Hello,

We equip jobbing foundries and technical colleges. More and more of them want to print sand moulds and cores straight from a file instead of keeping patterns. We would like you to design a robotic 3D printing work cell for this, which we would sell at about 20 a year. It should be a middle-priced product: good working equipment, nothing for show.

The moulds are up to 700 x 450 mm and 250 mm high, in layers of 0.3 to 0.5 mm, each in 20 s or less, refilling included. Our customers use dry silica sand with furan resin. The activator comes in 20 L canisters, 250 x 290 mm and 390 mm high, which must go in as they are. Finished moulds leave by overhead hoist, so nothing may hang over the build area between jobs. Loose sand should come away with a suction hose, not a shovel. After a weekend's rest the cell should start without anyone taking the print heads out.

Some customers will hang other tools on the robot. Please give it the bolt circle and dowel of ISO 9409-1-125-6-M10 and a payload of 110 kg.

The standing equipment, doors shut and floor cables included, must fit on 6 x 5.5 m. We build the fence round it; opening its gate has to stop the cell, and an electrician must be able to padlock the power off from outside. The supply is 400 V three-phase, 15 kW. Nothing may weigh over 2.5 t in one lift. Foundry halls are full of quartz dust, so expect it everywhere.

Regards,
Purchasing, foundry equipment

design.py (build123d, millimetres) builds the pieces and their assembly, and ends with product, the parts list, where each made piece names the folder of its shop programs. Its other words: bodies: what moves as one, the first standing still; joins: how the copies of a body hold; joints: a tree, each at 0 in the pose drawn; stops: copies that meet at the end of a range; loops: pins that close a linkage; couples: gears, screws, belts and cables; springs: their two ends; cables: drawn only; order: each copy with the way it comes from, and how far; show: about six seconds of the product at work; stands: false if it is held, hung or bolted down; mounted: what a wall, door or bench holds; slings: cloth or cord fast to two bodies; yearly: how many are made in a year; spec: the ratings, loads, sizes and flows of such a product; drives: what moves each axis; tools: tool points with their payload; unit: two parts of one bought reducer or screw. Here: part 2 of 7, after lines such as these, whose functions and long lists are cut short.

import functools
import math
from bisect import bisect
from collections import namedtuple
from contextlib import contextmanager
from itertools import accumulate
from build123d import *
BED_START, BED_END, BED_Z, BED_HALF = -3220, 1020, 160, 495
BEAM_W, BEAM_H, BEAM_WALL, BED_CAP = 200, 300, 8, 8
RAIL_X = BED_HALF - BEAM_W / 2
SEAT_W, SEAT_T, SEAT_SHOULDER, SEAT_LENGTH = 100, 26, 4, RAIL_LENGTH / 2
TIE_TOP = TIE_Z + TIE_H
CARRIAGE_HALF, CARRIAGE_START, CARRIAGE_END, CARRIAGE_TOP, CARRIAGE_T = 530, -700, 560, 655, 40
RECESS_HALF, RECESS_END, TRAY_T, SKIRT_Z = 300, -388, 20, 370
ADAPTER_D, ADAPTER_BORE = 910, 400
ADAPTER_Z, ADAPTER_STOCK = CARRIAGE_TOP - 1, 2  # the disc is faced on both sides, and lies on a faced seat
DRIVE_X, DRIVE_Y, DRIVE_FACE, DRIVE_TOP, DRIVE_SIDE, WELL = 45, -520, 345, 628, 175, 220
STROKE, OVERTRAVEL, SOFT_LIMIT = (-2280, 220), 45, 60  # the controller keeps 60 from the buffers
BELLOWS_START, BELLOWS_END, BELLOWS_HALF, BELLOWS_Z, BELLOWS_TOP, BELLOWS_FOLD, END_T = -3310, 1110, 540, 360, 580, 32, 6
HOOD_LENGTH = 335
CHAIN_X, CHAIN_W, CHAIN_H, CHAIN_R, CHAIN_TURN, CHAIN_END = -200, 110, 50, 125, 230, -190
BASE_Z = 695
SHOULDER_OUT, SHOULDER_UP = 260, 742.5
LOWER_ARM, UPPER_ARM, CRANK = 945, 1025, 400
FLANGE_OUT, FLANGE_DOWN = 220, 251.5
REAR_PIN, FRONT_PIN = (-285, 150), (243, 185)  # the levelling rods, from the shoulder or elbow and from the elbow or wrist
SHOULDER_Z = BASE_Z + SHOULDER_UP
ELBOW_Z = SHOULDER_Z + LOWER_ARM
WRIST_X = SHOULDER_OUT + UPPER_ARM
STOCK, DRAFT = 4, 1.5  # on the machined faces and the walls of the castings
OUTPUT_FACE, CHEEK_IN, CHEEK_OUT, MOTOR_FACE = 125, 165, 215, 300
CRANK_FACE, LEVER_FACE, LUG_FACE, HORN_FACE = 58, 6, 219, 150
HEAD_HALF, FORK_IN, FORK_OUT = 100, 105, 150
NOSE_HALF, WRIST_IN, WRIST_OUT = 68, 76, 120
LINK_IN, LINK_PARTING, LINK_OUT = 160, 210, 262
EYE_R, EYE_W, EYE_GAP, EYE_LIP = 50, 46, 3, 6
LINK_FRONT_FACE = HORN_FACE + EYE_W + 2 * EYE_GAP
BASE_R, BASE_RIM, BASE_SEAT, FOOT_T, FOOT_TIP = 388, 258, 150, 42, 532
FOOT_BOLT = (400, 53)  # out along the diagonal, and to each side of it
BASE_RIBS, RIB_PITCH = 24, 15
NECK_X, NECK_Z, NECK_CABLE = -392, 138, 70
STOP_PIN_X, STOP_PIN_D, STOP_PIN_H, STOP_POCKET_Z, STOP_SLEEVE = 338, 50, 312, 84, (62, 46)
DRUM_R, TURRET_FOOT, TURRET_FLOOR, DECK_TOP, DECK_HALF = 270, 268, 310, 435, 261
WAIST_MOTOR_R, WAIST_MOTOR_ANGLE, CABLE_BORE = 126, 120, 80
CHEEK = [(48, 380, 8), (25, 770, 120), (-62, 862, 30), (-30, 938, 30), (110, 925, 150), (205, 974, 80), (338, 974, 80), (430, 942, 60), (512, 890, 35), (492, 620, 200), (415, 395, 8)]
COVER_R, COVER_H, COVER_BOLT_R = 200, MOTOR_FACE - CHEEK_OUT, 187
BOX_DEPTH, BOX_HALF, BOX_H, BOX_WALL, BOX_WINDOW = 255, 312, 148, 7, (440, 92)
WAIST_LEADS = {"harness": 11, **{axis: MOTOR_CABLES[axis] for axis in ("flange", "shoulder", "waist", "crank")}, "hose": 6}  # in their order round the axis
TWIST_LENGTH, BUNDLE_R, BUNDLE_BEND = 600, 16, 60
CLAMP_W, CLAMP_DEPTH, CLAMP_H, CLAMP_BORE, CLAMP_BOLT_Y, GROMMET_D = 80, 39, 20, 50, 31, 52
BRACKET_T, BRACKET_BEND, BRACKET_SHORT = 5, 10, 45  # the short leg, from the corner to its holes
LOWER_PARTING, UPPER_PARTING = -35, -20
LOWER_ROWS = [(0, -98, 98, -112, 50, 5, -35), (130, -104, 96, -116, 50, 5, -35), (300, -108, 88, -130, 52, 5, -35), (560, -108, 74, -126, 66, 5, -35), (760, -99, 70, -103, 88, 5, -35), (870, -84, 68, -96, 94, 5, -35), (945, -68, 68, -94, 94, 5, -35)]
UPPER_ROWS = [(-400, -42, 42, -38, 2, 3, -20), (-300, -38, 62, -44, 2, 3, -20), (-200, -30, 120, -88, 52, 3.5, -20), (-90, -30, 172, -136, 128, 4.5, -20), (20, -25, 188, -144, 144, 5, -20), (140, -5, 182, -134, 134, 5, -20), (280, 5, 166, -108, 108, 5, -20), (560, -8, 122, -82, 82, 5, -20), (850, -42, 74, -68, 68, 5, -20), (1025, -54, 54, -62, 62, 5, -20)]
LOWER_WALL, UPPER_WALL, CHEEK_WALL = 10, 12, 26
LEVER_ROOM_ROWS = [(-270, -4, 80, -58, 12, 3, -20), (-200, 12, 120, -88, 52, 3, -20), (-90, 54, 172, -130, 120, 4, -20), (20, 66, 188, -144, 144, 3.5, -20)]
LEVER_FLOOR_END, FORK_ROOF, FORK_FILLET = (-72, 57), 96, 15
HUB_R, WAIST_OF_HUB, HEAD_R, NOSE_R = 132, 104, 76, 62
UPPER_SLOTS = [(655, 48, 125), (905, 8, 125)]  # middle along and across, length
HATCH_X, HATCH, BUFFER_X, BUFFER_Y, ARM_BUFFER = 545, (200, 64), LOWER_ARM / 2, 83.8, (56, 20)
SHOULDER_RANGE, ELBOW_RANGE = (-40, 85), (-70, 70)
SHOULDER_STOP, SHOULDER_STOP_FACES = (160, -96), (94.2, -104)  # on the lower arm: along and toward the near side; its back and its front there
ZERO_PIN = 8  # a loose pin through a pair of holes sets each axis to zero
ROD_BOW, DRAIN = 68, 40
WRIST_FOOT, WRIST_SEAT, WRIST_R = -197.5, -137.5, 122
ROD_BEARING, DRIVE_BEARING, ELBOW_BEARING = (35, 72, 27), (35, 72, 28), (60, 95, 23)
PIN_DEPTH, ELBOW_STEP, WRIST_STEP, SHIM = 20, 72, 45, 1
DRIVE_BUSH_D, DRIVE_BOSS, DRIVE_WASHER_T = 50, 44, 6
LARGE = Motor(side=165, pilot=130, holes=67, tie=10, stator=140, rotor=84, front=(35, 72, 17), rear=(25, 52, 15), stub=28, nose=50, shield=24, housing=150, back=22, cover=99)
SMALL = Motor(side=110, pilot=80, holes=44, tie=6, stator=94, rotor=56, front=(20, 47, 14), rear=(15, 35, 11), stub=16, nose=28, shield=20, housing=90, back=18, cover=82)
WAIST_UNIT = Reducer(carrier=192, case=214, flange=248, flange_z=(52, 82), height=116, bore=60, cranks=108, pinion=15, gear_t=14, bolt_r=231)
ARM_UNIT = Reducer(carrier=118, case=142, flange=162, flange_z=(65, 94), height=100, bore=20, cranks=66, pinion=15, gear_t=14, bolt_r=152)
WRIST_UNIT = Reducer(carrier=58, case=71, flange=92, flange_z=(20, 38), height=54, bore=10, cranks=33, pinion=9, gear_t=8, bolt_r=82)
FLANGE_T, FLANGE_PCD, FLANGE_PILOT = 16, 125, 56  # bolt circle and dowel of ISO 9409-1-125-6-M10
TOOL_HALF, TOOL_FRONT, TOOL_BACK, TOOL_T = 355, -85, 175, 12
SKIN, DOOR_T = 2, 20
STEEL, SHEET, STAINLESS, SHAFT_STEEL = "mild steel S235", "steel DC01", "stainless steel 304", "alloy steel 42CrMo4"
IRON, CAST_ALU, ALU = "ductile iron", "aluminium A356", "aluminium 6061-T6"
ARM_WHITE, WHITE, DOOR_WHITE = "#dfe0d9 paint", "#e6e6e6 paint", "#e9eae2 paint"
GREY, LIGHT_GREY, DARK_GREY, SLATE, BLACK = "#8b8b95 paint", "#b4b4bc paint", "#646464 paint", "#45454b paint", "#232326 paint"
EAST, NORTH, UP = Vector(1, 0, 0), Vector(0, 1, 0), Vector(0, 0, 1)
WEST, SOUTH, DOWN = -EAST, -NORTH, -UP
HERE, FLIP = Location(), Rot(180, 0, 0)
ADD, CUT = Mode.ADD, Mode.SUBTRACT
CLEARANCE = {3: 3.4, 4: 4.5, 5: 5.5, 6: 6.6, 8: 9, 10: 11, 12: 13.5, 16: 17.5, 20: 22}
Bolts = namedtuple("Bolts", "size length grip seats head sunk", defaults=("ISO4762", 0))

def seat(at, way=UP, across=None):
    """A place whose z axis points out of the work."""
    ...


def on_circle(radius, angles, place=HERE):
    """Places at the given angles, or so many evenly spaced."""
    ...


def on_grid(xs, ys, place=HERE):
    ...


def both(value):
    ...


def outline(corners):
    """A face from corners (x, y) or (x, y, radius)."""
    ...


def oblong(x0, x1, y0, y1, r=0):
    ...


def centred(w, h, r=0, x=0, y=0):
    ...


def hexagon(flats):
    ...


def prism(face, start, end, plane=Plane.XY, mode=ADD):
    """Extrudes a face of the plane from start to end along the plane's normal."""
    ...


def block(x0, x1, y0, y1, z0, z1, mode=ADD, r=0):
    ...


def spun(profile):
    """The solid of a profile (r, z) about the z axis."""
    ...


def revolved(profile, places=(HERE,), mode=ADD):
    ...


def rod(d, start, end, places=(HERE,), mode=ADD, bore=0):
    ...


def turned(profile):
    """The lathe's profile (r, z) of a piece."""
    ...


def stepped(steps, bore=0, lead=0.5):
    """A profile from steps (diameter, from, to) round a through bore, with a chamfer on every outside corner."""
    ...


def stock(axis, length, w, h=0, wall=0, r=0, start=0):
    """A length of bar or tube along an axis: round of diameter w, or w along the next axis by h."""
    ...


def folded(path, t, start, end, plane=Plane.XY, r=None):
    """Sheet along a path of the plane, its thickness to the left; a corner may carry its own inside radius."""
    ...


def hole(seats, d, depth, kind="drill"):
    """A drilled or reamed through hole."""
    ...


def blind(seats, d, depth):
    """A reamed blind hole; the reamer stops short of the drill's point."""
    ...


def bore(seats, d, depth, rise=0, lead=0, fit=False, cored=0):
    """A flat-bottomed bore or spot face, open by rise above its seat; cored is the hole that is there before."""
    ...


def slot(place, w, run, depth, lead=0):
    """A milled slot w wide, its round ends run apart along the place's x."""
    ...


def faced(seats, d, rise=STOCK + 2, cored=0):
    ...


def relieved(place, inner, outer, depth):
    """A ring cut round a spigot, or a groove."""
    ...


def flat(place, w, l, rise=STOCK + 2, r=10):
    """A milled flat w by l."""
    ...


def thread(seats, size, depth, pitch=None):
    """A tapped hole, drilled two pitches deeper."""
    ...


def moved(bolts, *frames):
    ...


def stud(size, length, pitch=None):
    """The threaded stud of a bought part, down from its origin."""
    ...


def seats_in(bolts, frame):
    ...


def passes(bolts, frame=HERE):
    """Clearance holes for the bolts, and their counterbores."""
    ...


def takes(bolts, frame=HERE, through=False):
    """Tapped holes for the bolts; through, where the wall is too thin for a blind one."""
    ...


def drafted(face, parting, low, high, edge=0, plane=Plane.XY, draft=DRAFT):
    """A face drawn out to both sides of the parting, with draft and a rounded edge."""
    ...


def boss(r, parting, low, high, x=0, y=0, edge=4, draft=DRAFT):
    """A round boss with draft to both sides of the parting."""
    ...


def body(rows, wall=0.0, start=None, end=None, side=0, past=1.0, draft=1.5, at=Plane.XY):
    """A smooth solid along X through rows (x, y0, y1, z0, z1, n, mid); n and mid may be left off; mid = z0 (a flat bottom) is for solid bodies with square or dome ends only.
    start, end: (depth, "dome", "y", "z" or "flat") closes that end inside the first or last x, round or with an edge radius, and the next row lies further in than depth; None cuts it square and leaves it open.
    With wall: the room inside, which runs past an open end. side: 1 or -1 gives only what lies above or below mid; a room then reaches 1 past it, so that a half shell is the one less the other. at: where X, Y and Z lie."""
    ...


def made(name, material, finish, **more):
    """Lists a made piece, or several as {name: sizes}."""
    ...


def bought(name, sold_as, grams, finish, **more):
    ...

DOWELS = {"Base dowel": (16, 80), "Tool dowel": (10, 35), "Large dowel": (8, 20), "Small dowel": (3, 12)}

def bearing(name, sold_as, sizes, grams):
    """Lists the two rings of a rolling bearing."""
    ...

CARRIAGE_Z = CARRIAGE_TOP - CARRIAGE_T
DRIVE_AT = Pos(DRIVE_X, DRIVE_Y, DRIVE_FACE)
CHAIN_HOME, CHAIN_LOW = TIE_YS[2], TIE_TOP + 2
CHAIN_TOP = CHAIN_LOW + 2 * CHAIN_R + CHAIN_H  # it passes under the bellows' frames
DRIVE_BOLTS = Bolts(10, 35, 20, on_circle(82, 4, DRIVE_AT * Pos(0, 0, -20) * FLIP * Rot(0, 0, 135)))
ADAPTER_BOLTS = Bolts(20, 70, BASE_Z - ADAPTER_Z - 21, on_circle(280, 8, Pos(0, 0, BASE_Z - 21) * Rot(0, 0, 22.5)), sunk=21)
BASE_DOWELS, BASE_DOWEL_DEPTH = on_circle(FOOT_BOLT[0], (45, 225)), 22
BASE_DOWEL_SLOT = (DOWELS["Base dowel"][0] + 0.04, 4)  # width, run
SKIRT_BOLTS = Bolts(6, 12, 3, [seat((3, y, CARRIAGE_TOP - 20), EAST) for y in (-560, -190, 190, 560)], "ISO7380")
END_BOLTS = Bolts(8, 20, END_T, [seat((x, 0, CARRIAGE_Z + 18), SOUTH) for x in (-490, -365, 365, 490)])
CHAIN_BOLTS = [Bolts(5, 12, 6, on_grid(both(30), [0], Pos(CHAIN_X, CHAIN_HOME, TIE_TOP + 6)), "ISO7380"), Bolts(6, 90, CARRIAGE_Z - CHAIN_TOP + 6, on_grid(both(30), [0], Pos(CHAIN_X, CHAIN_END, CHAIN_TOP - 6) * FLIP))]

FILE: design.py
@made("Drive flange", STEEL, BLACK)
def make_drive_flange():
    with BuildPart() as flange:
        prism(centred(WELL + 30, WELL, 16), -20, 0)
        rod(106, -20, 0, mode=CUT)
        bore([HERE], 110.05, 21, lead=1, fit=True, cored=106)
        passes(DRIVE_BOLTS, DRIVE_AT)
    return flange.part


@made("Adapter disc", STEEL, "#18181a paint")
def make_adapter_disc():
    with BuildPart() as disc:
        rod(ADAPTER_D, ADAPTER_Z, BASE_Z, bore=ADAPTER_BORE)
        faced([Pos(0, 0, BASE_Z), Pos(0, 0, ADAPTER_Z) * FLIP], ADAPTER_D + 6, ADAPTER_STOCK + 0.5, cored=ADAPTER_BORE - 6)
        passes(ADAPTER_BOLTS)
        bore([Pos(s.position.X, s.position.Y, ADAPTER_Z) * FLIP for s in BASE_BOLTS.seats], 24, 6, ADAPTER_STOCK + 0.5)  # the threads end short of the seat
        takes(BASE_BOLTS, through=True)
        hole([BASE_DOWELS[0] * Pos(0, 0, BASE_Z)], DOWELS["Base dowel"][0], BASE_Z - ADAPTER_Z, "ream")
        slot(BASE_DOWELS[1] * Pos(0, 0, BASE_Z), *BASE_DOWEL_SLOT, BASE_Z - ADAPTER_Z + 0.5)
    return disc.part


@made("Carriage skirt", STEEL, "#70707a paint")
def make_carriage_skirt():
    with BuildPart() as skirt:
        prism(oblong(*both((CARRIAGE_END - CARRIAGE_START) / 2), SKIRT_Z, CARRIAGE_TOP, 3), 0, 3, Plane.YZ)
        passes(SKIRT_BOLTS)
    return skirt.part


def arch(half, top, inner_half, inner_top):
    """An upturned U that straddles the bed."""
    side = [(inner_half, inner_top, 3), (inner_half, BELLOWS_Z), (half, BELLOWS_Z), (half, top, 4)]
    return outline([*side, *((-c[0], *c[1:]) for c in side[::-1])])


COLLAR = (BELLOWS_HALF - BELLOWS_FOLD, BELLOWS_TOP - BELLOWS_FOLD)


@made("Carriage end plate", STEEL, "#2c2c30 paint")
def make_carriage_end_plate():
    with BuildPart() as plate:
        prism(arch(BELLOWS_HALF + 14, CARRIAGE_TOP - 2, *COLLAR), -END_T, 0, Plane.XZ)
        passes(END_BOLTS)
    return plate.part


@made("Bellows hood", STEEL, SLATE)
def make_bellows_hood():
    half, top = BELLOWS_HALF + 7, BELLOWS_TOP + 9
    with BuildPart() as hood:
        folded([(-half, BELLOWS_TOP - 90), (-half, top), (half, top), (half, BELLOWS_TOP - 90)], 3, 0, HOOD_LENGTH, Plane.XZ)
    return hood.part


BELLOWS = {"Near bellows": (CARRIAGE_START - BELLOWS_START - 2 * END_T,), "Far bellows": (BELLOWS_END - CARRIAGE_END - 2 * END_T,)}


@bought(BELLOWS, "folding way cover 1080 x 220 of coated fabric, 280 shut and 2850 open, with PVC frames on sliding shoes and self-adhesive hook-and-loop ends", 9000, "#3a3a3f plastic", material="fabric")
def make_bellows(length):
    with BuildPart() as bellows:
        prism(arch(BELLOWS_HALF, BELLOWS_TOP, BELLOWS_HALF - 2, BELLOWS_TOP - 2), 0, length, Plane.XZ)  # the folds hang inward between the frames
        for k in range(14):
            start = k * (length - 8) / 13
            prism(arch(BELLOWS_HALF - 1, BELLOWS_TOP - 1, *COLLAR), start, start + (8 if k in (0, 13) else 2), Plane.XZ)
            for way in (-1, 1) * (0 < k < 13):  # the shoes slide on the beams and end struts
                block(*sorted((way * (RAIL_X + SEAT_W / 2 + 12), way * (COLLAR[0] + 10))), -start - 6, 4 - start, BED_Z + BEAM_H, BED_Z + BEAM_H + 25)
    return bellows.part


@made("Chain trough", "galvanised steel DX51D", "zinc steel")
def make_chain_trough():
    half = CHAIN_W / 2 + 6
    with BuildPart() as trough:
        folded([(-half, 60), (-half, 0), (half, 0), (half, 60)], SKIN, CHAIN_HOME - CHAIN_TURN - STROKE[1] / 2, 60, Plane.XZ)
        passes(CHAIN_BOLTS[0], Pos(CHAIN_X, CHAIN_HOME, TIE_TOP))
    return trough.part


@made("Chain spacer", ALU, "aluminium")
def make_chain_spacer():
    with BuildPart() as spacer:
        stock("X", 90, 30, CARRIAGE_Z - CHAIN_TOP, start=-45)
        passes(CHAIN_BOLTS[1], Pos(CHAIN_X, CHAIN_END, (CARRIAGE_Z + CHAIN_TOP) / 2))
    return spacer.part


# The chain rolls along its trough; here its two runs are stiff
@bought({"Chain lower run": (0,), "Chain upper run": (1,)}, "plastic energy chain 110 x 50, bend radius 125, with end brackets", {"Chain lower run": 3600, "Chain upper run": 1400}, "black plastic", material="PA6")
def make_energy_chain(upper):
    low, high, turn = CHAIN_LOW, CHAIN_TOP, CHAIN_TURN
    radius = (high - low) / 2

    def loop(inset, depth, start, end):
        outer, inner = radius - inset, radius - inset - depth
        return outline([(start, low + inset), (turn - inset, low + inset, outer), (turn - inset, high - inset, outer), (end, high - inset), (end, high - inset - depth), (turn - inset - depth, high - inset - depth, inner), (turn - inset - depth, low + inset + depth, inner), (start, low + inset + depth)])

    with BuildPart() as chain:
        prism(loop(0, CHAIN_H, CHAIN_HOME + 20, CHAIN_END + 20), *(CHAIN_X + v for v in both(CHAIN_W / 2)), Plane.YZ)
        prism(loop(6, CHAIN_H - 10, CHAIN_HOME, CHAIN_END - 10), *(CHAIN_X + v for v in both(CHAIN_W / 2 - 6)), Plane.YZ, CUT)
        block(*(CHAIN_X + v for v in both(CHAIN_W / 2)), CHAIN_HOME - 20, CHAIN_HOME + 20, low, low + 4)
        block(*(CHAIN_X + v for v in both(CHAIN_W / 2)), CHAIN_END - 20, CHAIN_END + 20, high - 6, high)
        passes(CHAIN_BOLTS[upper])
        split(bisect_by=Plane.XY.offset(low + radius), keep=Keep.TOP if upper else Keep.BOTTOM)
    return chain.part


SWITCHES = {"Overtravel switch": "inductive switch M12 x 1, range 6, 24 V, normally closed, with lock nut", "Level switch": "capacitive switch M12 x 1, 24 V PNP, with lock nut"}


@bought({name: () for name in SWITCHES}, SWITCHES, 40, "steel")
def make_proximity_switch():
    with BuildPart() as switch:
        revolved([(0, 0), (9.5, 0), (9.5, 4), (6, 4), (6, 22), (0, 22)])
        stud(12, 14, 1)
    return switch.part


UNION_H = 40


@bought("Hose union", "bulkhead quick coupling for 6 mm hose, M12 x 1, both halves shut when parted, stainless steel", 50, "stainless steel")
def make_hose_union():
    with BuildPart() as union:
        prism(hexagon(17), 0, 5)
        rod(12, 5, UNION_H)
        stud(12, 14, 1)
        rod(4, -14, UNION_H, mode=CUT)
    return union.part


PLUGS = {"Bed socket": (32, 46, 50, 10), "Motor socket": (25, 34, 36, 8)}


@bought(PLUGS, {"Bed socket": "keyed hybrid socket M32 x 1.5, 60 V: four contacts of 20 A, 16 for signals and Ethernet", "Motor socket": "keyed hybrid motor socket M25 x 1.5, 630 V 60 A: three phases, earth and eight for brake and resolver"}, {"Bed socket": 260, "Motor socket": 140}, "steel")
def make_socket(size, d, high, length):
    """With its plug on it, and its insert as one block."""
    with BuildPart() as socket:
        revolved(stepped([(d, 0, 6), (d - 6, 6, high - 14), (d, high - 14, high)], lead=1))
        stud(size, length, 1.5)
    return socket.part


# ==== Arm
def lying(x, z, angle=0):
    """The place of a link whose origin is at x, z and which points at that angle above the horizontal."""
    return Pos(x, 0, z) * Plane.XZ.location * Rot(0, 0, angle)


BASE_AT = Pos(0, 0, BASE_Z)
TURRET_AT = lying(0, BASE_Z)
SHOULDER_AT, ELBOW_AT, WRIST_AT = lying(SHOULDER_OUT, SHOULDER_Z), lying(SHOULDER_OUT, ELBOW_Z), lying(WRIST_X, ELBOW_Z)
LOWER_AT = lying(SHOULDER_OUT, SHOULDER_Z, 90)
DRIVE_ROD_AT = lying(SHOULDER_OUT - CRANK, SHOULDER_Z, 90)
REAR_ROD_AT = lying(SHOULDER_OUT + REAR_PIN[0], SHOULDER_Z + REAR_PIN[1], 90)
UPPER_ROD_AT = lying(SHOULDER_OUT + FRONT_PIN[0], ELBOW_Z + FRONT_PIN[1])
FLANGE_AT = Pos(WRIST_X + FLANGE_OUT, 0, ELBOW_Z - FLANGE_DOWN)
BOX_AT = BASE_AT * Pos(NECK_X, 0, NECK_Z) * Rot(0, DRAFT, 0)

# A reducer's origin is its output face and a motor's its mounting face; z points toward the motor's tail.
WAIST_UNIT_AT = BASE_AT * Pos(0, 0, BASE_SEAT - WAIST_UNIT.flange_z[0])
NEAR_UNIT_AT, FAR_UNIT_AT = SHOULDER_AT * Pos(0, 0, OUTPUT_FACE), SHOULDER_AT * Rot(0, 180, 0) * Pos(0, 0, OUTPUT_FACE)
WRIST_UNIT_AT = FLANGE_AT * Pos(0, 0, FLANGE_T)
COVER_ON_UNIT, MOTOR_ON_UNIT = Pos(0, 0, CHEEK_OUT - OUTPUT_FACE), Pos(0, 0, MOTOR_FACE - OUTPUT_FACE)
WAIST_MOTOR_AT = BASE_AT * Rot(0, 0, WAIST_MOTOR_ANGLE) * Pos(WAIST_MOTOR_R, 0, TURRET_FLOOR) * Rot(0, 0, 180)
WRIST_MOTOR_AT = FLANGE_AT * Pos(0, 0, FLANGE_DOWN + WRIST_SEAT) * Rot(0, 0, 180)

# Each rod end: the origin is on the boss that carries the pin, z points toward the rod.
CRANK_PIVOT = SHOULDER_AT * Pos(-CRANK, 0, CRANK_FACE) * FLIP
LEVER_PIVOT = ELBOW_AT * Pos(-CRANK, 0, LEVER_FACE)
LUG_PIVOT, LINK_REAR_PIVOT = (at * Pos(*REAR_PIN, LUG_FACE) for at in (SHOULDER_AT, ELBOW_AT))
LINK_FRONT_PIVOT = ELBOW_AT * Pos(*FRONT_PIN, LINK_FRONT_FACE) * FLIP
HORN_PIVOT = WRIST_AT * Pos(*FRONT_PIN, HORN_FACE)


def between_gears(radius, spread, z):
    return on_circle(radius, [pillar + a for pillar in (60, 180, 300) for a in spread], Pos(0, 0, z))


def tie_bolts(m):
    reach = m.shield + m.housing + m.back
    return Bolts(m.tie, 10 * round((reach + 2 * m.tie) / 10), reach, on_grid(both(m.holes), both(m.holes), Pos(0, 0, reach)))


BASE_BOLTS = Bolts(20, 70, FOOT_T - 2, [foot * Pos(FOOT_BOLT[0], y, FOOT_T - 2) for foot in on_circle(0, 4, BASE_AT * Rot(0, 0, 45)) for y in both(FOOT_BOLT[1])])
WAIST_CASE_BOLTS = Bolts(12, 60, 30, on_circle(WAIST_UNIT.bolt_r, 16, WAIST_UNIT_AT * Pos(0, 0, WAIST_UNIT.flange_z[1])))
TURRET_BOLTS = Bolts(16, 70, TURRET_FLOOR - TURRET_FOOT - 4, on_circle(176, [*range(-42, 43, 14), *range(168, 225, 14)], BASE_AT * Pos(0, 0, TURRET_FLOOR)))
ARM_CASE_BOLTS = Bolts(10, 50, 29, on_circle(ARM_UNIT.bolt_r, 16, Pos(0, 0, ARM_UNIT.flange_z[1])))
ARM_OUTPUT_BOLTS = Bolts(16, 130, ARM_UNIT.height, between_gears(92, (-16, 0, 16), ARM_UNIT.height))
COVER_BOLTS = Bolts(8, 25, 10, on_circle(COVER_BOLT_R, 8, Pos(0, 0, 10) * Rot(0, 0, 22.5)), sunk=14)
WRIST_CASE_BOLTS = Bolts(6, 35, 18, on_circle(WRIST_UNIT.bolt_r, 8, Pos(0, 0, WRIST_UNIT.flange_z[0]) * FLIP * Rot(0, 0, 22.5)))
FLANGE_BOLTS = Bolts(8, 20, 7, [s * FLIP for s in between_gears(47, (-13, 13), -7)], sunk=9)
PIVOT_BOLT = Bolts(16, 70, 24 + PIN_DEPTH + 2, [Pos(0, 0, 24)])
ELBOW_BOLT = Bolts(16, 40, 8, [ELBOW_AT * Pos(0, 0, LINK_OUT - 24)])
ELBOW_KEEPER = Bolts(6, 20, 10, [ELBOW_AT * Pos(0, 46, -FORK_OUT - 10) * FLIP])  # keeps the elbow pin from turning
DRIVE_PIN_BOLT = Bolts(12, 35, DRIVE_WASHER_T + 1, [Pos(0, 0, -DRIVE_BOSS - DRIVE_WASHER_T) * FLIP])
WRIST_BOLT = Bolts(12, 60, 44, [WRIST_AT * Pos(0, 0, 14 - WRIST_OUT) * FLIP])
BOX_BOLTS = Bolts(10, 35, 14, on_grid(both(110), both(28), BOX_AT * seat((-14, 0, 0), WEST, NORTH)))
PANEL_AT = BOX_AT * seat((-BOX_DEPTH, 0, 0), WEST, SOUTH)
PANEL_BOLTS = Bolts(5, 12, 3, on_grid((-210, 0, 210), both(56), PANEL_AT * Pos(0, 0, 3)), "ISO7380")
HATCH_AT = LOWER_AT * Pos(HATCH_X, -6, 72)
HATCH_BOLTS = Bolts(5, 12, 2, on_grid(both(85), [0], HATCH_AT * Pos(0, 0, 2)), "ISO7380")
# The drive rod meets one buffer at both ends of the elbow's range; the lower arm meets two on the far cheek.
BUFFER_AT = LOWER_AT * Pos(BUFFER_X, BUFFER_Y, LOWER_PARTING) * Rot(DRAFT, 0, 0) * seat((0, 0, LEVER_FACE + EYE_GAP + EYE_W / 2 - LOWER_PARTING), NORTH)
SHOULDER_BUFFERS = [LOWER_AT * Rot(0, 0, -end) * seat((SHOULDER_STOP[0], face, SHOULDER_STOP[1]), way, EAST) * Pos(0, 0, -ARM_BUFFER[1]) for end, face, way in zip(SHOULDER_RANGE, SHOULDER_STOP_FACES, (SOUTH, NORTH))]
ZERO_HOLES = {"waist": BASE_AT * Pos(-345, 0), "shoulder": SHOULDER_AT * Pos(0, 215) * FLIP, "crank": SHOULDER_AT * Pos(-206, 63), "flange": FLANGE_AT * Pos(92, 60)}
# Each gear room has an inlet, and an outlet across the reducer from it
GREASE_PLUGS = {"cover": on_grid([0], both(96), Pos(0, 0, COVER_H)), "turret": on_circle(120, (200, 20), BASE_AT * Pos(0, 0, TURRET_FLOOR + STOCK)), "wrist": [FLANGE_AT * seat((x, 0, 77), EAST * x) for x in both(WRIST_UNIT.flange + 4)]}
STOP_PIN_AT = BASE_AT * Pos(STOP_PIN_X, 0)
STOP_SCREW_AT = STOP_PIN_AT * seat((STOP_PIN_D / 2 - 0.1 + 25, 0, 44), EAST)
TOOL_BOLTS = Bolts(10, 25, TOOL_T, on_circle(FLANGE_PCD / 2, 6, FLANGE_AT * Pos(0, 0, -TOOL_T) * FLIP * Rot(0, 0, 30)))
TOOL_DOWEL_AT = FLANGE_AT * Pos(FLANGE_PCD / 2, 0)

# A harness clamp's origin is its middle, and its x axis points at its bracket. The bracket hangs under the carriage by its long leg, and stands in the turret on its short one.
LOWER_CLAMP_Z = CARRIAGE_Z - BRACKET_SHORT
UPPER_CLAMP_Z = LOWER_CLAMP_Z + CLAMP_H + TWIST_LENGTH
BRACKET_LONG = UPPER_CLAMP_Z - (BASE_Z + TURRET_FLOOR + STOCK)
HARNESS_CLAMPS = {"carriage": Pos(0, 0, LOWER_CLAMP_Z), "turret": Pos(0, 0, UPPER_CLAMP_Z) * Rot(0, 0, WAIST_MOTOR_ANGLE + 90)}
HARNESS_BRACKETS = {"carriage": HARNESS_CLAMPS["carriage"] * Pos(CLAMP_DEPTH, 0, BRACKET_SHORT) * Rot(0, 90, 0), "turret": HARNESS_CLAMPS["turret"] * Pos(CLAMP_DEPTH, 0, -BRACKET_LONG)}
BRACKET_LEGS = {"carriage": seat((BRACKET_T, 0, BRACKET_LONG), EAST, UP), "turret": Pos(BRACKET_SHORT, 0, BRACKET_T)}
BRACKET_BOLTS = {on: Bolts(6, 20, BRACKET_T, on_grid([0], both(CLAMP_BOLT_Y), HARNESS_BRACKETS[on] * leg)) for on, leg in BRACKET_LEGS.items()}
HARNESS_BOLTS = Bolts(6, 90, BRACKET_T + 2 * CLAMP_DEPTH, [seat((CLAMP_DEPTH + BRACKET_T, y, 0), EAST) for y in both(CLAMP_BOLT_Y)])
LEAD_PLACES = dict(zip(WAIST_LEADS, on_circle(BUNDLE_R, len(WAIST_LEADS), Rot(0, 0, 30))))


def cast(outer, cores=()):
    """Starts a piece from its pattern, less its cores."""
    add(outer)
    for core in cores:
        add(core, mode=CUT)


def pivot_socket(pivot, frame, d=2 * EYE_R + 16):
    """The faced boss, the pin's seat and the thread of one rod end."""
    place = frame.inverse() * pivot
    faced([place], d)
    bore([place], ROD_BEARING[0], PIN_DEPTH + 2, lead=1, fit=True)
    takes(moved(PIVOT_BOLT, pivot), frame)


def drive_socket(pivot, frame, d):
    """The drive rod's pins go right through their bosses, in steel bushes."""
    place = frame.inverse() * pivot
    faced([place], d)
    bore([place], DRIVE_BUSH_D, DRIVE_BOSS + 0.5, lead=1, fit=True)
    faced([place * Pos(0, 0, -DRIVE_BOSS) * FLIP], 68, 9)


def zero_hole(axis, frame, start, depth):
    hole([frame.inverse() * ZERO_HOLES[axis] * Pos(0, 0, start)], ZERO_PIN, depth, "ream")


def motor_seat(m, place, passage):
    bore([place], m.pilot, 5, lead=0.5, fit=True, cored=passage)
    takes(moved(tie_bolts(m), place), through=m is LARGE)


def tapered(low, high):
    """A straight loft between two faces, each given with its height."""
    return Solid.make_loft([Pos(0, 0, z) * face.outer_wire() for face, z in (low, high)], ruled=True)

def core_pin(r, parting, low, high, x=0, y=0):
    """The core of a through hole, with a print at each end."""
    return boss(r, parting, low - 35, high + 35, x, y, draft=1)


def base_pattern():
    corners, lean, pin = on_circle(0, 4, Rot(0, 0, 45)), math.tan(math.radians(DRAFT)), Pos(STOP_PIN_X + 26, 0)
    with BuildPart() as base:
        revolved([(0, -STOCK), (BASE_R + 2, -STOCK), (BASE_R - 4, 196, 14), (278, 228), (276, BASE_RIM, 4), (0, BASE_RIM)])
        rib = Solid.make_loft([Wire.make_polygon([(x, -w, 190), (x, w, 190), (x - 2, w - 2, top), (x - 2, 2 - w, top)]) for x, w, top in ((268, 12, 249), (368, 16, 214))], ruled=True)
        add([Rot(0, 0, (k + 0.5) * RIB_PITCH) * rib for k in range(1, BASE_RIBS - 1)])
        add([at * drafted(outline([(300, -124), (412, -124, 20), (FOOT_TIP + 8, 0, 18), (412, 124, 20), (300, 124)]), -STOCK, -STOCK, FOOT_T, 5) for at in corners])
        add(tapered(*((oblong(NECK_X + lean * (z - NECK_Z), -280 - lean * z, *both(232 - lean * z), 13), z) for z in (-STOCK, 216))))
        add([at * tapered((centred(110, 170, 20, 400), FOOT_T), (centred(126, 184, 26, 400), 262)) for at in corners], mode=CUT)
        add([at * tapered((oblong(330, 424, y - 11, y + 11, 6), 20), (oblong(334, 378, y - 7, y + 7, 5), 204)) for at in corners for y in both(104)])
        revolved([(0, STOP_POCKET_Z), (66, STOP_POCKET_Z, 10), (74, 270), (0, 270)], [pin], CUT)
    with BuildPart() as core:
        revolved([(0, -STOCK), (BASE_R - 10, -STOCK), (BASE_R - 16, 186, 10), (276, 214, 6), (270, 118, 10), (0, 118)])
        block(NECK_X + 24, -274, -196, 196, -STOCK, 196, r=12)
        add([at * tapered((oblong(334, 500, -104, 104, 20), -12), (oblong(324, 508, -112, 112, 24), 230)) for at in corners], mode=CUT)
        revolved([(0, 46), (78, 46, 10), (86, 230), (0, 230)], [pin], CUT)
        block(STOP_PIN_X - 44, BASE_R + 40, -44, 44, 10, 60, CUT, r=30)  # the stop pin's boss
        revolved([(0, -60), (290, -60), (294, -STOCK), (WAIST_UNIT.case - 5, 0), (WAIST_UNIT.case - 5, BASE_SEAT + STOCK), (254, BASE_SEAT + STOCK, 5), (258, BASE_RIM - 8), (256, BASE_RIM + 40), (0, BASE_RIM + 40)])
    return base.part, [core.part]


@made("Base", IRON, ARM_WHITE, threads=[])
def make_base():
    with BuildPart() as base:
        cast(*base_pattern())
        faced([FLIP], 2 * FOOT_TIP + 20, cored=640)
        bore([Pos(0, 0, BASE_SEAT)], 2 * WAIST_UNIT.flange + 8, 0, STOCK + 2, cored=2 * WAIST_UNIT.case - 24)
        bore([Pos(0, 0, BASE_SEAT)], 2 * WAIST_UNIT.case + 0.4, 48, lead=1, fit=True, cored=2 * WAIST_UNIT.case - 24)  # an easy fit: the bolts hold the reducer
        takes(WAIST_CASE_BOLTS, BASE_AT)
        faced(seats_in(BASE_BOLTS, BASE_AT), 35, 4.5, cored=CLEARANCE[20])
        passes(BASE_BOLTS, BASE_AT)
        bore([BASE_DOWELS[0] * FLIP], DOWELS["Base dowel"][0], BASE_DOWEL_DEPTH, lead=1, fit=True)
        slot(BASE_DOWELS[1] * FLIP, *BASE_DOWEL_SLOT, BASE_DOWEL_DEPTH, lead=1)
        hole([Pos(STOP_PIN_X, 0, STOP_POCKET_Z)], STOP_PIN_D, STOP_POCKET_Z - 8)
        thread([BASE_AT.inverse() * STOP_SCREW_AT * Pos(0, 0, 0.9)], 10, 30)
        blind([BASE_AT.inverse() * ZERO_HOLES["waist"] * Pos(0, 0, 216)], ZERO_PIN, 12)
        hole([BASE_AT.inverse() * BOX_AT * seat((0, 0, 0), WEST)], NECK_CABLE, 40)
        takes(BOX_BOLTS, BASE_AT, through=True)
    return base.part


@made("Stop pin", "structural steel S355", ARM_WHITE)
def make_stop_pin():
    """Plain and tough: it bears 12 kN m about the waist, and beyond that it bends and is replaced."""
    with BuildPart() as pin:
        turned(stepped([(STOP_PIN_D - 0.2, 0, STOP_PIN_H)], lead=1.5))
    return pin.part


@bought("Stop sleeve", "polyurethane bush 49 x 62 x 46, 90 Shore A", 60, "#dfe0d9 rubber", material="rubber PU")
def make_stop_sleeve():
    with BuildPart() as sleeve:
        revolved(stepped([(STOP_SLEEVE[0], STOP_PIN_H - STOP_SLEEVE[1], STOP_PIN_H)], STOP_PIN_D - 1, 1))
    return sleeve.part


def connector_box_pattern():
    back, half = -BOX_DEPTH - STOCK, BOX_HALF

    def plan(inset):
        x0, x1, y, r = back + inset, -BOX_BOLTS.grip if inset else STOCK, half - inset, 16 - inset / 2
        return outline([(x1, 78 - y, r), (x1, y - 78, r), (x1 - 58, y, r), (x0 + 84, y, r), (x0, y - 52, r), (x0, 52 - y, r), (x0 + 84, -y, r), (x1 - 58, -y, r)])

    window = drafted(oblong(back - 70, back + 40, *both(BOX_WINDOW[0] / 2), 12), 0, *both(BOX_WINDOW[1] / 2), 8)
    room = Solid.extrude(Pos(0, 0, BOX_WALL - BOX_H / 2) * plan(BOX_WALL + 3), UP * (BOX_H - 2 * BOX_WALL))
    return drafted(plan(0), 0, *both(BOX_H / 2), 7, draft=1), [room.fillet(4, room.edges().filter_by(Plane.XY)).fuse(window)]


@made("Connector box", CAST_ALU, ARM_WHITE)
def make_connector_box():
    with BuildPart() as box:
        cast(*connector_box_pattern())
        flat(seat((0, 0, 0), EAST, NORTH), 520, BOX_H + 24)
        flat(BOX_AT.inverse() * PANEL_AT, 560, BOX_H + 24)
        passes(BOX_BOLTS, BOX_AT)
        hole([seat((0, 0, 0), EAST)], NECK_CABLE, 24)
        takes(PANEL_BOLTS, BOX_AT)
    return box.part


def turret_pattern():
    upright = Plane.ZX.location  # about the waist axis
    lug = (SHOULDER_OUT + REAR_PIN[0], SHOULDER_UP + REAR_PIN[1])
    near = drafted(outline(CHEEK), 0, 0, CHEEK_OUT + STOCK, 6, draft=1)
    far = drafted(outline([CHEEK[0], (15, 800, 200), (100, 935, 150), *CHEEK[5:]]), 0, -CHEEK_OUT - STOCK, 0, 6, draft=1)
    slab = drafted(oblong(-400, 400, TURRET_FOOT - STOCK - 1, DECK_TOP - 14, 6), 0, *both(DECK_HALF), draft=1)  # flats to lie on
    with BuildPart() as turret:
        add(upright * spun([(0, 200), (DRUM_R, 200), (DRUM_R, 340), (DRUM_R - 8, 352), (DRUM_R - 8, 460), (0, 460)]) & slab)
        add(drafted(oblong(40, 432, DECK_TOP - 26, DECK_TOP + 4, 8), 0, *both(DECK_HALF), 5, draft=1))
        add(drafted(outline([(56, DECK_TOP - 8, 8), (424, DECK_TOP - 8, 8), (412, DECK_TOP - 48, 10), (230, 335, 30), (56, 335, 8)]), 0, -212, 212, 6, draft=1))
        add([near, far])
        add(boss(EYE_R + 4, 0, 0, LUG_FACE + STOCK, *lug, draft=1))
        add(drafted(oblong(-360, -250, TURRET_FOOT + 4, TURRET_FOOT + 40, 10), 0, -42, 42, 5))  # meets the stop pin
    trough = [(-150, DECK_TOP - 56, 10), (190, DECK_TOP - 56, 10), (262, DECK_TOP - 66, 20), (396, DECK_TOP - 30, 6), (400, DECK_TOP + 12, 6)]
    with BuildPart() as core:
        add(drafted(outline([*trough, (590, DECK_TOP + 16, 20), (590, 1060, 20), (-150, 1060, 20)]), 0, *both(CHEEK_OUT - CHEEK_WALL), 10, draft=1))
        for turn in (1, -1):
            revolved([(0, turn * CHEEK_IN), (ARM_UNIT.flange + 8, turn * CHEEK_IN, 4), (ARM_UNIT.flange + 22, turn * CHEEK_OUT), (0, turn * CHEEK_OUT)], [Pos(SHOULDER_OUT, SHOULDER_UP)], CUT)
        revolved([(0, CHEEK_IN + 4), (22, CHEEK_IN + 4, 4), (30, CHEEK_OUT), (0, CHEEK_OUT)], [Pos(*lug)], CUT)
        for place in SHOULDER_BUFFERS:  # a ledge for each
            ledge = TURRET_AT.inverse() * place
            prism(centred(60, 50, 6), -CHEEK_OUT - SHOULDER_STOP[1], 30, Plane((ledge * Pos(0, 0, -25)).position, Plane(ledge).x_dir, UP), CUT)
        rod(22, 200, 340, seats_in(moved(tie_bolts(LARGE), WAIST_MOTOR_AT), TURRET_AT)[3:])  # lets a driver past the rear ledge, to the waist motor
        revolved([(0, TURRET_FLOOR + STOCK), (DRUM_R - 24, TURRET_FLOOR + STOCK, 8), (DRUM_R - 24, DECK_TOP - 38, 8), (0, DECK_TOP - 38)], [upright])
        add(upright * spun([(0, 380), (DRUM_R - 28, 380), (DRUM_R - 28, 480), (0, 480)]) & drafted(oblong(-300, 24, 370, 470, 8), 0, -250, 250))
        rod(LARGE.pilot - 10, TURRET_FOOT + 2 - TURRET_FLOOR, 10, [TURRET_AT.inverse() * WAIST_MOTOR_AT])
        revolved([(0, TURRET_FOOT - 70), (150, TURRET_FOOT - 62), (150, TURRET_FOOT + 10, 6), (0, TURRET_FOOT + 10)], [upright])
        add(boss(ARM_UNIT.case - 4, 0, -CHEEK_OUT - 50, CHEEK_OUT + 50, SHOULDER_OUT, SHOULDER_UP, draft=1))
    return turret.part, [core.part]


@made("Turret", IRON, ARM_WHITE)
def make_turret():
    own = TURRET_AT.inverse()
    with BuildPart() as turret:
        cast(*turret_pattern())
        foot = own * BASE_AT * Pos(0, 0, TURRET_FOOT - STOCK - 2) * FLIP
        bore([foot], 2 * WAIST_UNIT.carrier, STOCK + 6, lead=3, fit=True, cored=290)
        hole([foot], CABLE_BORE, 60, "ream")
        faced(seats_in(TURRET_BOLTS, TURRET_AT), 28, cored=CLEARANCE[16])
        passes(TURRET_BOLTS, TURRET_AT)
        motor = own * WAIST_MOTOR_AT
        bore([motor * Pos(0, 0, TURRET_FOOT + 4 - TURRET_FLOOR) * FLIP], LARGE.pilot, TURRET_FLOOR + STOCK - TURRET_FOOT - 2, fit=True, cored=LARGE.pilot - 16)
        faced([motor], 228, cored=LARGE.pilot)
        takes(moved(tie_bolts(LARGE), motor), through=True)
        for unit in (NEAR_UNIT_AT, FAR_UNIT_AT):
            face = own * unit * COVER_ON_UNIT
            faced([face], 2 * COVER_R + 6, cored=2 * ARM_UNIT.case - 24)
            bore([face], 2 * ARM_UNIT.flange + 2, 25, lead=1, cored=2 * ARM_UNIT.case - 24)
            bore([face * Pos(0, 0, -25)], 2 * ARM_UNIT.case, 28, lead=1, fit=True, cored=2 * ARM_UNIT.case - 24)
            takes(moved(ARM_CASE_BOLTS, unit), TURRET_AT, through=True)
            takes(moved(COVER_BOLTS, unit * COVER_ON_UNIT), TURRET_AT)
            hole([face * Pos(x * (1 if unit is NEAR_UNIT_AT else -1), y, STOCK) for x, y in ((205, 135), (130, -240))], 22, 40)  # for lifting
        pivot_socket(LUG_PIVOT, TURRET_AT)
        thread([own * place for place in SHOULDER_BUFFERS], 10, 19)
        zero_hole("waist", TURRET_AT, TURRET_FOOT + 40, 40)
        for axis in ("shoulder", "crank"):
            zero_hole(axis, TURRET_AT, CHEEK_OUT + STOCK, 36)
        thread([own * place for place in GREASE_PLUGS["turret"]], 10, 40, 1)
        takes(BRACKET_BOLTS["turret"], TURRET_AT)  # blind, over the grease room
        hole([seat((x, y, z), NORTH) for x, y, z in ((410, DECK_TOP + 4, -236), (410, DECK_TOP + 4, 236), (-320, TURRET_FOOT + 40, 0))], 9, 40)  # for extra equipment
    return turret.part


def reducer_cover_pattern():
    top, mouth, neck = COVER_H + STOCK, ARM_UNIT.flange - 3, LARGE.pilot / 2 - 4
    outer = spun([(0, top), (120, top, 3), (124, 56, 6), (166, 50, 12), (172, 24, 4), (COVER_R - 1, 22, 5), (COVER_R, -STOCK), (0, -STOCK)])
    return outer, [spun([(0, -40), (mouth - 2, -40), (mouth, -STOCK), (mouth - 2, 22, 6), (142, 36, 8), (108, 40, 8), (102, 56, 8), (neck, 58, 3), (neck, top), (neck - 2, top + 30), (0, top + 30)])]


@made("Reducer cover", CAST_ALU, ARM_WHITE)
def make_reducer_cover():
    with BuildPart() as cover:
        cast(*reducer_cover_pattern())
        faced([FLIP], 2 * COVER_R + 8, cored=2 * ARM_UNIT.flange - 16)
        bore([FLIP], 2 * ARM_UNIT.flange + 0.1, 17, lead=1, fit=True, cored=2 * ARM_UNIT.flange - 16)
        relieved(FLIP, 2 * ARM_UNIT.flange + 12, 2 * ARM_UNIT.flange + 22, 2.8)  # for a 3.5 mm O-ring
        faced([Pos(0, 0, COVER_H)], 250, cored=LARGE.pilot - 20)
        motor_seat(LARGE, Pos(0, 0, COVER_H), LARGE.pilot - 20)
        passes(COVER_BOLTS)
        thread(GREASE_PLUGS["cover"], 10, 38, 1)
    return cover.part


@bought("Grease plug", "taper screw plug DIN 906 M10 x 1", 4, "zinc steel")
def make_grease_plug():
    with BuildPart() as plug:
        stud(10, 8, 1)
        prism(hexagon(5), -4, 0, mode=CUT)
    return plug.part


@bought("Cover seal", "O-ring 337 x 3.5 NBR", 12, "black rubber", material="rubber NBR")
def make_cover_seal():
    with BuildPart() as seal:
        add(Pos(0, 0, 1.4) * Solid.make_torus(ARM_UNIT.flange + 8.5, 1.75))
    return seal.part


def output_face(unit, frame, d):
    """The face and the threads that take an arm reducer's output."""
    faced([frame.inverse() * unit], d)
    bore([frame.inverse() * unit], 60, 6, lead=1, fit=True)
    takes(moved(ARM_OUTPUT_BOLTS, unit), frame)


def window(x0, x1, y0, y1, parting, half):
    """A core print that leaves through a wall along the parting."""
    return drafted(oblong(x0, x1, y0, y1, half), parting, parting - half, parting + half, half - 6)


def lower_arm_pattern():
    part = LOWER_PARTING
    with BuildPart() as arm:
        add(body(LOWER_ROWS))
        add(spun([(0, -OUTPUT_FACE - STOCK), (HUB_R - 3, -OUTPUT_FACE - STOCK, 4), (HUB_R, part), (WAIST_OF_HUB, part + 6), (WAIST_OF_HUB - 3, 54, 8), (0, 54)]))
        add(boss(HEAD_R, part, -HEAD_HALF - STOCK, HEAD_HALF + STOCK, LOWER_ARM))
        add(drafted(centred(HATCH[0] + 16, HATCH[1] + 16, 30, HATCH_X, -6), part, part, 72 + STOCK, 3))
        add(drafted(oblong(BUFFER_X - 40, BUFFER_X + 40, 40, BUFFER_Y, 12), part, part, 64, 4))
    room = body([(108, *LOWER_ROWS[1][1:]), *LOWER_ROWS[2:5], (884, *LOWER_ROWS[5][1:])], LOWER_WALL, (24, "flat"), (24, "flat"))
    hub = spun([(0, -78), (114, -78, 10), (114, part - 12, 8), (86, part - 6, 8), (86, 54), (84, 96), (0, 96)])
    throat = drafted(oblong(60, 150, -40, 40, 12), part, -72, 20, 8)
    hatch = drafted(centred(HATCH[0] - 50, HATCH[1] - 10, 24, HATCH_X, -6), part, part, 125)
    windows = [window(140, 230, -180, -30, part, 38), window(180, 270, 30, 170, part, 32), window(772, 842, -170, -30, part, 28)]
    return arm.part, [room.fuse(hub, throat, hatch, *windows), core_pin(43, part, -HEAD_HALF, HEAD_HALF, LOWER_ARM)]


@made("Lower arm", IRON, ARM_WHITE)
def make_lower_arm():
    inner, outer, width = ELBOW_BEARING
    with BuildPart() as arm:
        cast(*lower_arm_pattern())
        output_face(FAR_UNIT_AT, LOWER_AT, 2 * HUB_R + 8)
        head = [Pos(LOWER_ARM, 0) * turn * Pos(0, 0, HEAD_HALF) for turn in (HERE, FLIP)]
        faced(head, 2 * HEAD_R + 8, cored=76)
        bore(head, outer, width + 2, lead=1, fit=True, cored=76)
        hole([Pos(HATCH_X + x, -6, -140) * FLIP for x in both(45)], DRAIN, 38)  # let the core's sand out
        flat(LOWER_AT.inverse() * HATCH_AT, HATCH[0] + 24, HATCH[1] + 24)
        takes(HATCH_BOLTS, LOWER_AT)
        thread([LOWER_AT.inverse() * BUFFER_AT], 10, 26)
        zero_hole("shoulder", LOWER_AT, 130, 26)
    return arm.part


@made("Arm hatch", SHEET, BLACK)
def make_arm_hatch():
    with BuildPart() as hatch:
        prism(centred(*HATCH, 24), 0, 2)
        passes(HATCH_BOLTS, HATCH_AT)
    return hatch.part


@bought({"Arm buffer": ARM_BUFFER, "Track buffer": (80, 50)}, {"Arm buffer": "polyurethane buffer 56 x 20, M10 stud", "Track buffer": "polyurethane buffer 80 x 50, M10 stud"}, {"Arm buffer": 90, "Track buffer": 320}, {"Arm buffer": "#dfe0d9 plastic", "Track buffer": "black rubber"})
def make_buffer(d, high):
    with BuildPart() as buffer:
        revolved([(0, 0), (d / 2, 0), (d / 2 - 2, high, 5), (0, high)])
        stud(10, 15)
    return buffer.part


def crank_pattern():
    part = (CRANK_FACE + OUTPUT_FACE) / 2
    with BuildPart() as crank:
        add(boss(HUB_R, part, CRANK_FACE + 2, OUTPUT_FACE + STOCK))
        add(boss(EYE_R + 4, part, CRANK_FACE - STOCK, CRANK_FACE + 50, -CRANK))
        add(drafted(outline([(-20, -105, 8), (-20, 105, 8), (-CRANK, 44, 8), (-CRANK, -44, 8)]), part, CRANK_FACE + 5, CRANK_FACE + 48, 5))
        add(drafted(outline([(-150, -60, 14), (-150, 60, 14), (-335, 30, 14), (-335, -30, 14)]), CRANK_FACE, CRANK_FACE, part - 4, 4, draft=5), mode=CUT)
        add(boss(HUB_R - 16, CRANK_FACE, CRANK_FACE, 78, edge=8, draft=8), mode=CUT)
    return crank.part, []


@made("Crank", IRON, ARM_WHITE)
def make_crank():
    with BuildPart() as crank:
        cast(*crank_pattern())
        output_face(NEAR_UNIT_AT, SHOULDER_AT, 2 * HUB_R + 8)
        drive_socket(CRANK_PIVOT, SHOULDER_AT, 2 * EYE_R + 16)
        zero_hole("crank", SHOULDER_AT, CRANK_FACE + 50, 50)
        hole([Pos(-215, 0, CRANK_FACE + 48)], DRAIN, 30)  # for lifting
    return crank.part


def upper_arm_pattern():
    part = UPPER_PARTING
    with BuildPart() as arm:
        add(body(UPPER_ROWS))
        add(boss(HEAD_R + 6, part, -FORK_OUT - STOCK, FORK_OUT + STOCK))
        add(boss(NOSE_R, part, -NOSE_HALF - STOCK, NOSE_HALF + STOCK, UPPER_ARM))
        add(boss(EYE_R + 2, part, -41, LEVER_FACE + STOCK, -CRANK))
        add(drafted(outline([(705, 80, 5), (775, 68, 5), (775, 102, 5), (705, 114, 5)]), part, part - 22, part + 22, 3))  # a pad for extra equipment
    fork = drafted(outline([(LEVER_FLOOR_END[0], FORK_ROOF, 20), (170, FORK_ROOF, 60), (344, -30, 30), (344, -170, 20), (-335, -170, 20), (-335, -40, 30), (*LEVER_FLOOR_END, 8)]), part, -FORK_IN, FORK_IN, FORK_FILLET)
    heel = drafted(outline([(-80, -60, 10), (-138, 32, 50), (-220, 1, 10), (-220, -60, 10)]), part, -FORK_OUT, part)  # the far cheek sweeps up into the lever's floor
    room = body([*LEVER_ROOM_ROWS, *UPPER_ROWS[5:9], (982, -50, 60, -64, 64, 5, part)], UPPER_WALL, (22, "flat"), (22, "flat"))
    cheeks = [turn * spun([(0, FORK_IN - 3), (HEAD_R + 12, FORK_IN - 3), (HEAD_R + 22, FORK_OUT), (0, FORK_OUT)]) for turn in (HERE, FLIP)]
    slots = [Pos(x, y) * Rot(0, 0, -9) * drafted(centred(length, 42, 20), part, -135, 135) for x, y, length in UPPER_SLOTS]
    return arm.part, [fork.fuse(heel, room.cut(*cheeks), *slots), core_pin(32, part, -NOSE_HALF, NOSE_HALF, UPPER_ARM)]


@made("Upper arm", CAST_ALU, ARM_WHITE)
def make_upper_arm():
    with BuildPart() as arm:
        cast(*upper_arm_pattern())
        cheeks = [turn * Pos(0, 0, FORK_OUT) for turn in (HERE, FLIP)]
        faced(cheeks, 2 * HEAD_R + 20)
        bore(cheeks, ELBOW_STEP, FORK_OUT - FORK_IN + 6, lead=1, fit=True)
        nose = [Pos(UPPER_ARM, 0) * turn * Pos(0, 0, NOSE_HALF) for turn in (HERE, FLIP)]
        faced(nose, 2 * NOSE_R + 8, cored=58)
        bore(nose, ROD_BEARING[1], ROD_BEARING[2] + 1, lead=1, fit=True, cored=58)
        drive_socket(LEVER_PIVOT, ELBOW_AT, 2 * EYE_R + 10)
        takes(ELBOW_KEEPER, ELBOW_AT)
    return arm.part


def rod_pattern(length, face, across, thick, bow):
    mid = face + EYE_GAP + EYE_W / 2
    rows = [(length * f, rise * bow - w * across / 2, rise * bow + w * across / 2, mid - thick / 2, mid + thick / 2, 2.4, mid) for f, rise, w in ((0, 0, 1.3), (0.07, 0.4, 1.15), (0.2, 0.95, 1), (0.5, 1, 1), (0.8, 0.95, 1), (0.93, 0.4, 1.15), (1, 0, 1.3))]
    with BuildPart() as link:
        add(body(rows))
        add([boss(EYE_R, mid, *(mid + v for v in both(EYE_W / 2 + 3)), x) for x in (0, length)])
    return link.part, []


RODS = {  # length, the face beside it, section, bow
    "Drive rod": (LOWER_ARM, LEVER_FACE, 60, 42, 0),
    "Rear rod": (LOWER_ARM, LUG_FACE, 48, 42, ROD_BOW),
    "Upper rod": (UPPER_ARM, HORN_FACE, 46, 42, 0),
}
ROD_ENDS = {"Drive rod": (DRIVE_ROD_AT, CRANK_PIVOT, LEVER_PIVOT), "Rear rod": (REAR_ROD_AT, LUG_PIVOT, LINK_REAR_PIVOT), "Upper rod": (UPPER_ROD_AT, LINK_FRONT_PIVOT, HORN_PIVOT)}


@made({name: (name,) for name in RODS}, CAST_ALU, ARM_WHITE)
def make_rod(name):
    frame, *pivots = ROD_ENDS[name]
    with BuildPart() as link:
        cast(*rod_pattern(*RODS[name]))
        for pivot in pivots:
            outside = frame.inverse() * pivot * Pos(0, 0, EYE_GAP + EYE_W)
            faced([outside, outside * Pos(0, 0, -EYE_W) * FLIP], 2 * EYE_R + 6)
            bore([outside], ROD_BEARING[1], EYE_W - EYE_LIP, lead=1, fit=True)
            bore([outside * Pos(0, 0, EYE_LIP - EYE_W)], 62, EYE_LIP + 0.5)
    return link.part


def elbow_link_pattern():
    part = LINK_PARTING

    def bar(a, b, wide, low, high):
        run = Vector(*b) - Vector(*a)
        return Pos(*a) * Rot(0, 0, math.degrees(math.atan2(run.Y, run.X))) * drafted(oblong(0, run.length, *both(wide / 2), 13), part, low, high, 6)

    with BuildPart() as link:
        add(spun([(0, LINK_IN - STOCK), (66, LINK_IN - STOCK, 4), (72, part), (62, LINK_OUT + STOCK, 4), (0, LINK_OUT + STOCK)]))
        add(boss(EYE_R, part, LUG_FACE - 47, LUG_FACE + STOCK, *REAR_PIN))
        add(boss(EYE_R, part, LINK_FRONT_FACE - STOCK, LINK_FRONT_FACE + 47, *FRONT_PIN))
        add([bar((0, 0), REAR_PIN, 46, 176, 217), bar((0, 0), FRONT_PIN, 48, 203, 244)])
        add(body([(REAR_PIN[0], 128, 176, 177, 216, 3, part), (-190, 134, 186, 178, 217, 3, part), (20, 146, 200, 192, 234, 3, part), (FRONT_PIN[0], 160, 212, 203, 246, 3, part)]))
    return link.part, [core_pin(43, part, LINK_IN, LINK_OUT)]


@made("Elbow link", CAST_ALU, ARM_WHITE)
def make_elbow_link():
    inner, outer, width = ELBOW_BEARING
    with BuildPart() as link:
        cast(*elbow_link_pattern())
        hub = [Pos(0, 0, LINK_OUT), Pos(0, 0, LINK_IN) * FLIP]
        faced(hub, 140, cored=80)
        bore(hub[:1], outer, 32 + width, lead=1, fit=True, cored=80)
        bore(hub[1:], outer, width, lead=1, fit=True, cored=80)
        pivot_socket(LINK_REAR_PIVOT, ELBOW_AT, 2 * EYE_R + 6)
        pivot_socket(LINK_FRONT_PIVOT, ELBOW_AT, 2 * EYE_R + 6)
    return link.part


def wrist_pattern():
    under = WRIST_SEAT - 26
    rear = [(255, under + 3, 6), (110, under + 3, 60), (-40, -70, 90), (-85, 10, 45), (5, 82, 52), (85, 10, 34)]
    near = drafted(outline([*rear, (160, 25, 34), (204, 184, 10), (280, 184, 10), (262, -40, 150), (300, -142, 10)]), 0, 0, WRIST_OUT + STOCK, 4, draft=1)
    far = drafted(outline([*rear, (170, -70, 90), (300, -132, 10)]), 0, -WRIST_OUT - STOCK, 0, 4, draft=1)
    upright = Pos(FLANGE_OUT, 0) * Plane.ZX.location
    with BuildPart() as wrist:
        add([near, far])
        for r, low, high in ((WRIST_R + 6, under, WRIST_SEAT + STOCK + 2), (WRIST_UNIT.flange + 4, WRIST_FOOT - STOCK - 0.5, under + 10)):
            add(upright * spun([(0, -260), (r, -260), (r, -100), (0, -100)]) & drafted(oblong(0, 400, low, high, 6), 0, *both(WRIST_OUT + STOCK), draft=1))
        add(boss(EYE_R - 6, 0, 0, HORN_FACE + STOCK, *FRONT_PIN, draft=1))
    with BuildPart() as gap:
        add(drafted(outline([(-170, -120, 20), (-40, -120, 30), (40, -100, 40), (110, WRIST_SEAT + STOCK - 1, 20), (400, WRIST_SEAT + STOCK - 1, 12), (400, 290, 20), (-170, 290, 20)]), 0, *both(WRIST_IN + 18), 6, draft=1))
        add(drafted(oblong(150, 340, 110, 270, 12), 0, 0, HORN_FACE - 46, 6, draft=1))
        revolved([(0, WRIST_IN), (36, WRIST_IN, 4), (46, WRIST_OUT), (0, WRIST_OUT)], (HERE, FLIP), CUT)
    gears = upright * spun([(0, WRIST_FOOT - 50), (WRIST_UNIT.case - 5, WRIST_FOOT - 45), (WRIST_UNIT.case - 5, WRIST_FOOT + 34, 4), (0, WRIST_FOOT + 34)])
    return wrist.part, [gap.part, gears]


@made("Wrist", CAST_ALU, ARM_WHITE)
def make_wrist():
    own = WRIST_AT.inverse()
    with BuildPart() as wrist:
        cast(*wrist_pattern())
        cheeks = [turn * Pos(0, 0, WRIST_OUT - 4) for turn in (HERE, FLIP)]
        faced(cheeks, 56, STOCK + 5)
        bore(cheeks, WRIST_STEP, WRIST_OUT - WRIST_IN - 2, lead=0.5, fit=True)
        pivot_socket(HORN_PIVOT, WRIST_AT)
        foot = own * WRIST_UNIT_AT * Pos(0, 0, WRIST_UNIT.flange_z[1]) * FLIP
        faced([foot], 2 * WRIST_UNIT.flange + 14, STOCK + 3, cored=2 * WRIST_UNIT.case - 14)
        bore([foot], 2 * WRIST_UNIT.case, 16, lead=1, fit=True, cored=2 * WRIST_UNIT.case - 14)
        takes(moved(WRIST_CASE_BOLTS, WRIST_UNIT_AT), WRIST_AT)
        flat(own * WRIST_MOTOR_AT, SMALL.side + 8, SMALL.side + 8, STOCK + 4)
        motor_seat(SMALL, own * WRIST_MOTOR_AT, 0)
        hole([own * WRIST_MOTOR_AT], 40, 30)
        zero_hole("flange", WRIST_AT, FLANGE_DOWN + WRIST_SEAT + 8, 38)
        thread([own * place for place in GREASE_PLUGS["wrist"]], 10, 33, 1)
    return wrist.part

# ---- Pins, spacers and caps
bearing("Rod bearing", "double-row angular contact ball bearing 3207-2RS, 35 x 72 x 27", ROD_BEARING, 440)
bearing("Drive bearing", "sealed spherical roller bearing BS2-2207-2RS, 35 x 72 x 28, static rating 85 kN", DRIVE_BEARING, 520)  # the rod bears 66 kN at most
bearing("Elbow bearing", "sealed tapered roller bearing 32012, 60 x 95 x 23", ELBOW_BEARING, 600)
BEARING_SEAT = EYE_GAP + EYE_LIP


@made("Rod pin", SHAFT_STEEL, "blackened steel")
def make_rod_pin():
    top = BEARING_SEAT + ROD_BEARING[2]
    with BuildPart() as pin:
        outside = stepped([(ROD_BEARING[0] - 0.04, -PIN_DEPTH, top), (44, top, top + 5)], CLEARANCE[16])
        turned([*outside[:-1], (13, top + 5), (13, 24), (CLEARANCE[16] / 2, 24)])
    return pin.part


@made("Drive pin", SHAFT_STEEL, "blackened steel")
def make_drive_pin():
    top, end = BEARING_SEAT + DRIVE_BEARING[2], 1 - DRIVE_BOSS
    with BuildPart() as pin:
        turned(stepped([(DRIVE_BEARING[0] - 0.04, end, top), (44, top, top + 5)]))
        thread([Pos(0, 0, end) * FLIP], DRIVE_PIN_BOLT.size, 32)
    return pin.part


@made("Drive bush", SHAFT_STEEL, "blackened steel")
def make_drive_bush():
    with BuildPart() as bush:
        turned(stepped([(DRIVE_BUSH_D - 0.04, 1 - DRIVE_BOSS, 0), (61, 0, EYE_GAP - 0.5), (44, EYE_GAP - 0.5, BEARING_SEAT)], DRIVE_BEARING[0]))
    return bush.part


# They set both pairs of tapered bearings to 0.05 of preload, and the bush to the fork's width
SHIMS = {"Elbow shim": (60.2, 71), "Bush shim": (72.2, 90)}


@bought(SHIMS, {name: f"laminated steel shim {inside} x {outside} x 2, peeled to fit in steps of 0.05" for name, (inside, outside) in SHIMS.items()}, {"Elbow shim": 9, "Bush shim": 18}, "steel")
def make_shim(inside, outside):
    with BuildPart() as shim:
        rod(outside, 0, SHIM, bore=inside)
    return shim.part


@made({"Rod spacer": (44, 35.2, BEARING_SEAT), "Elbow spacer": (ELBOW_STEP, 60.2, LINK_OUT - LINK_IN - 32 - 2 * ELBOW_BEARING[2] - SHIM), "Elbow washer": (ELBOW_STEP, 17.5, 8), "Drive washer": (64, 13.5, DRIVE_WASHER_T), "Pilot ring": (FLANGE_PILOT - 0.05, 40, TOOL_T + 10.6)}, "steel C45", "blackened steel")
def make_spacer(outside, inside, length):
    with BuildPart() as spacer:
        turned(stepped([(outside, 0, length)], inside))
    return spacer.part


SLEEVES = {"Elbow sleeve": (71, 61, 2 * (HEAD_HALF - 2 - ELBOW_BEARING[2]) - SHIM), "Wrist sleeve": (44, 36, 2 * (NOSE_HALF - 1 - ROD_BEARING[2]))}


@made(SLEEVES, "steel C45", "blackened steel")
def make_sleeve(outside, inside, length):
    """It stands between two inner rings, so that the pin's screw clamps them without loading the rollers."""
    with BuildPart() as sleeve:
        turned(stepped([(outside, *both(length / 2))], inside))
    return sleeve.part


@made({"Rod cap": (ROD_BEARING[1], EYE_W - EYE_LIP - ROD_BEARING[2]), "Elbow cap": (ELBOW_BEARING[1], 14)}, ALU, ARM_WHITE)
def make_cap(d, high):
    with BuildPart() as cap:
        turned([(d / 2 - 5, 0), (d / 2 - 1, 0), (d / 2 + 0.035, 1), (d / 2 + 0.035, high - 0.5), (d / 2 - 0.5, high), (0, high), (0, high - 4), (d / 2 - 5, high - 4)])
    return cap.part


@made("Elbow pin", SHAFT_STEEL, "blackened steel")
def make_elbow_pin():
    end = LINK_OUT - 33
    with BuildPart() as pin:
        turned(stepped([(108, -FORK_OUT - 10, -FORK_OUT), (ELBOW_STEP - 0.04, -FORK_OUT, 2 - HEAD_HALF), (ELBOW_BEARING[0] - 0.04, 2 - HEAD_HALF, end)], lead=1))
        thread([Pos(0, 0, end)], 16, 38)
        passes(ELBOW_KEEPER, ELBOW_AT)
    return pin.part
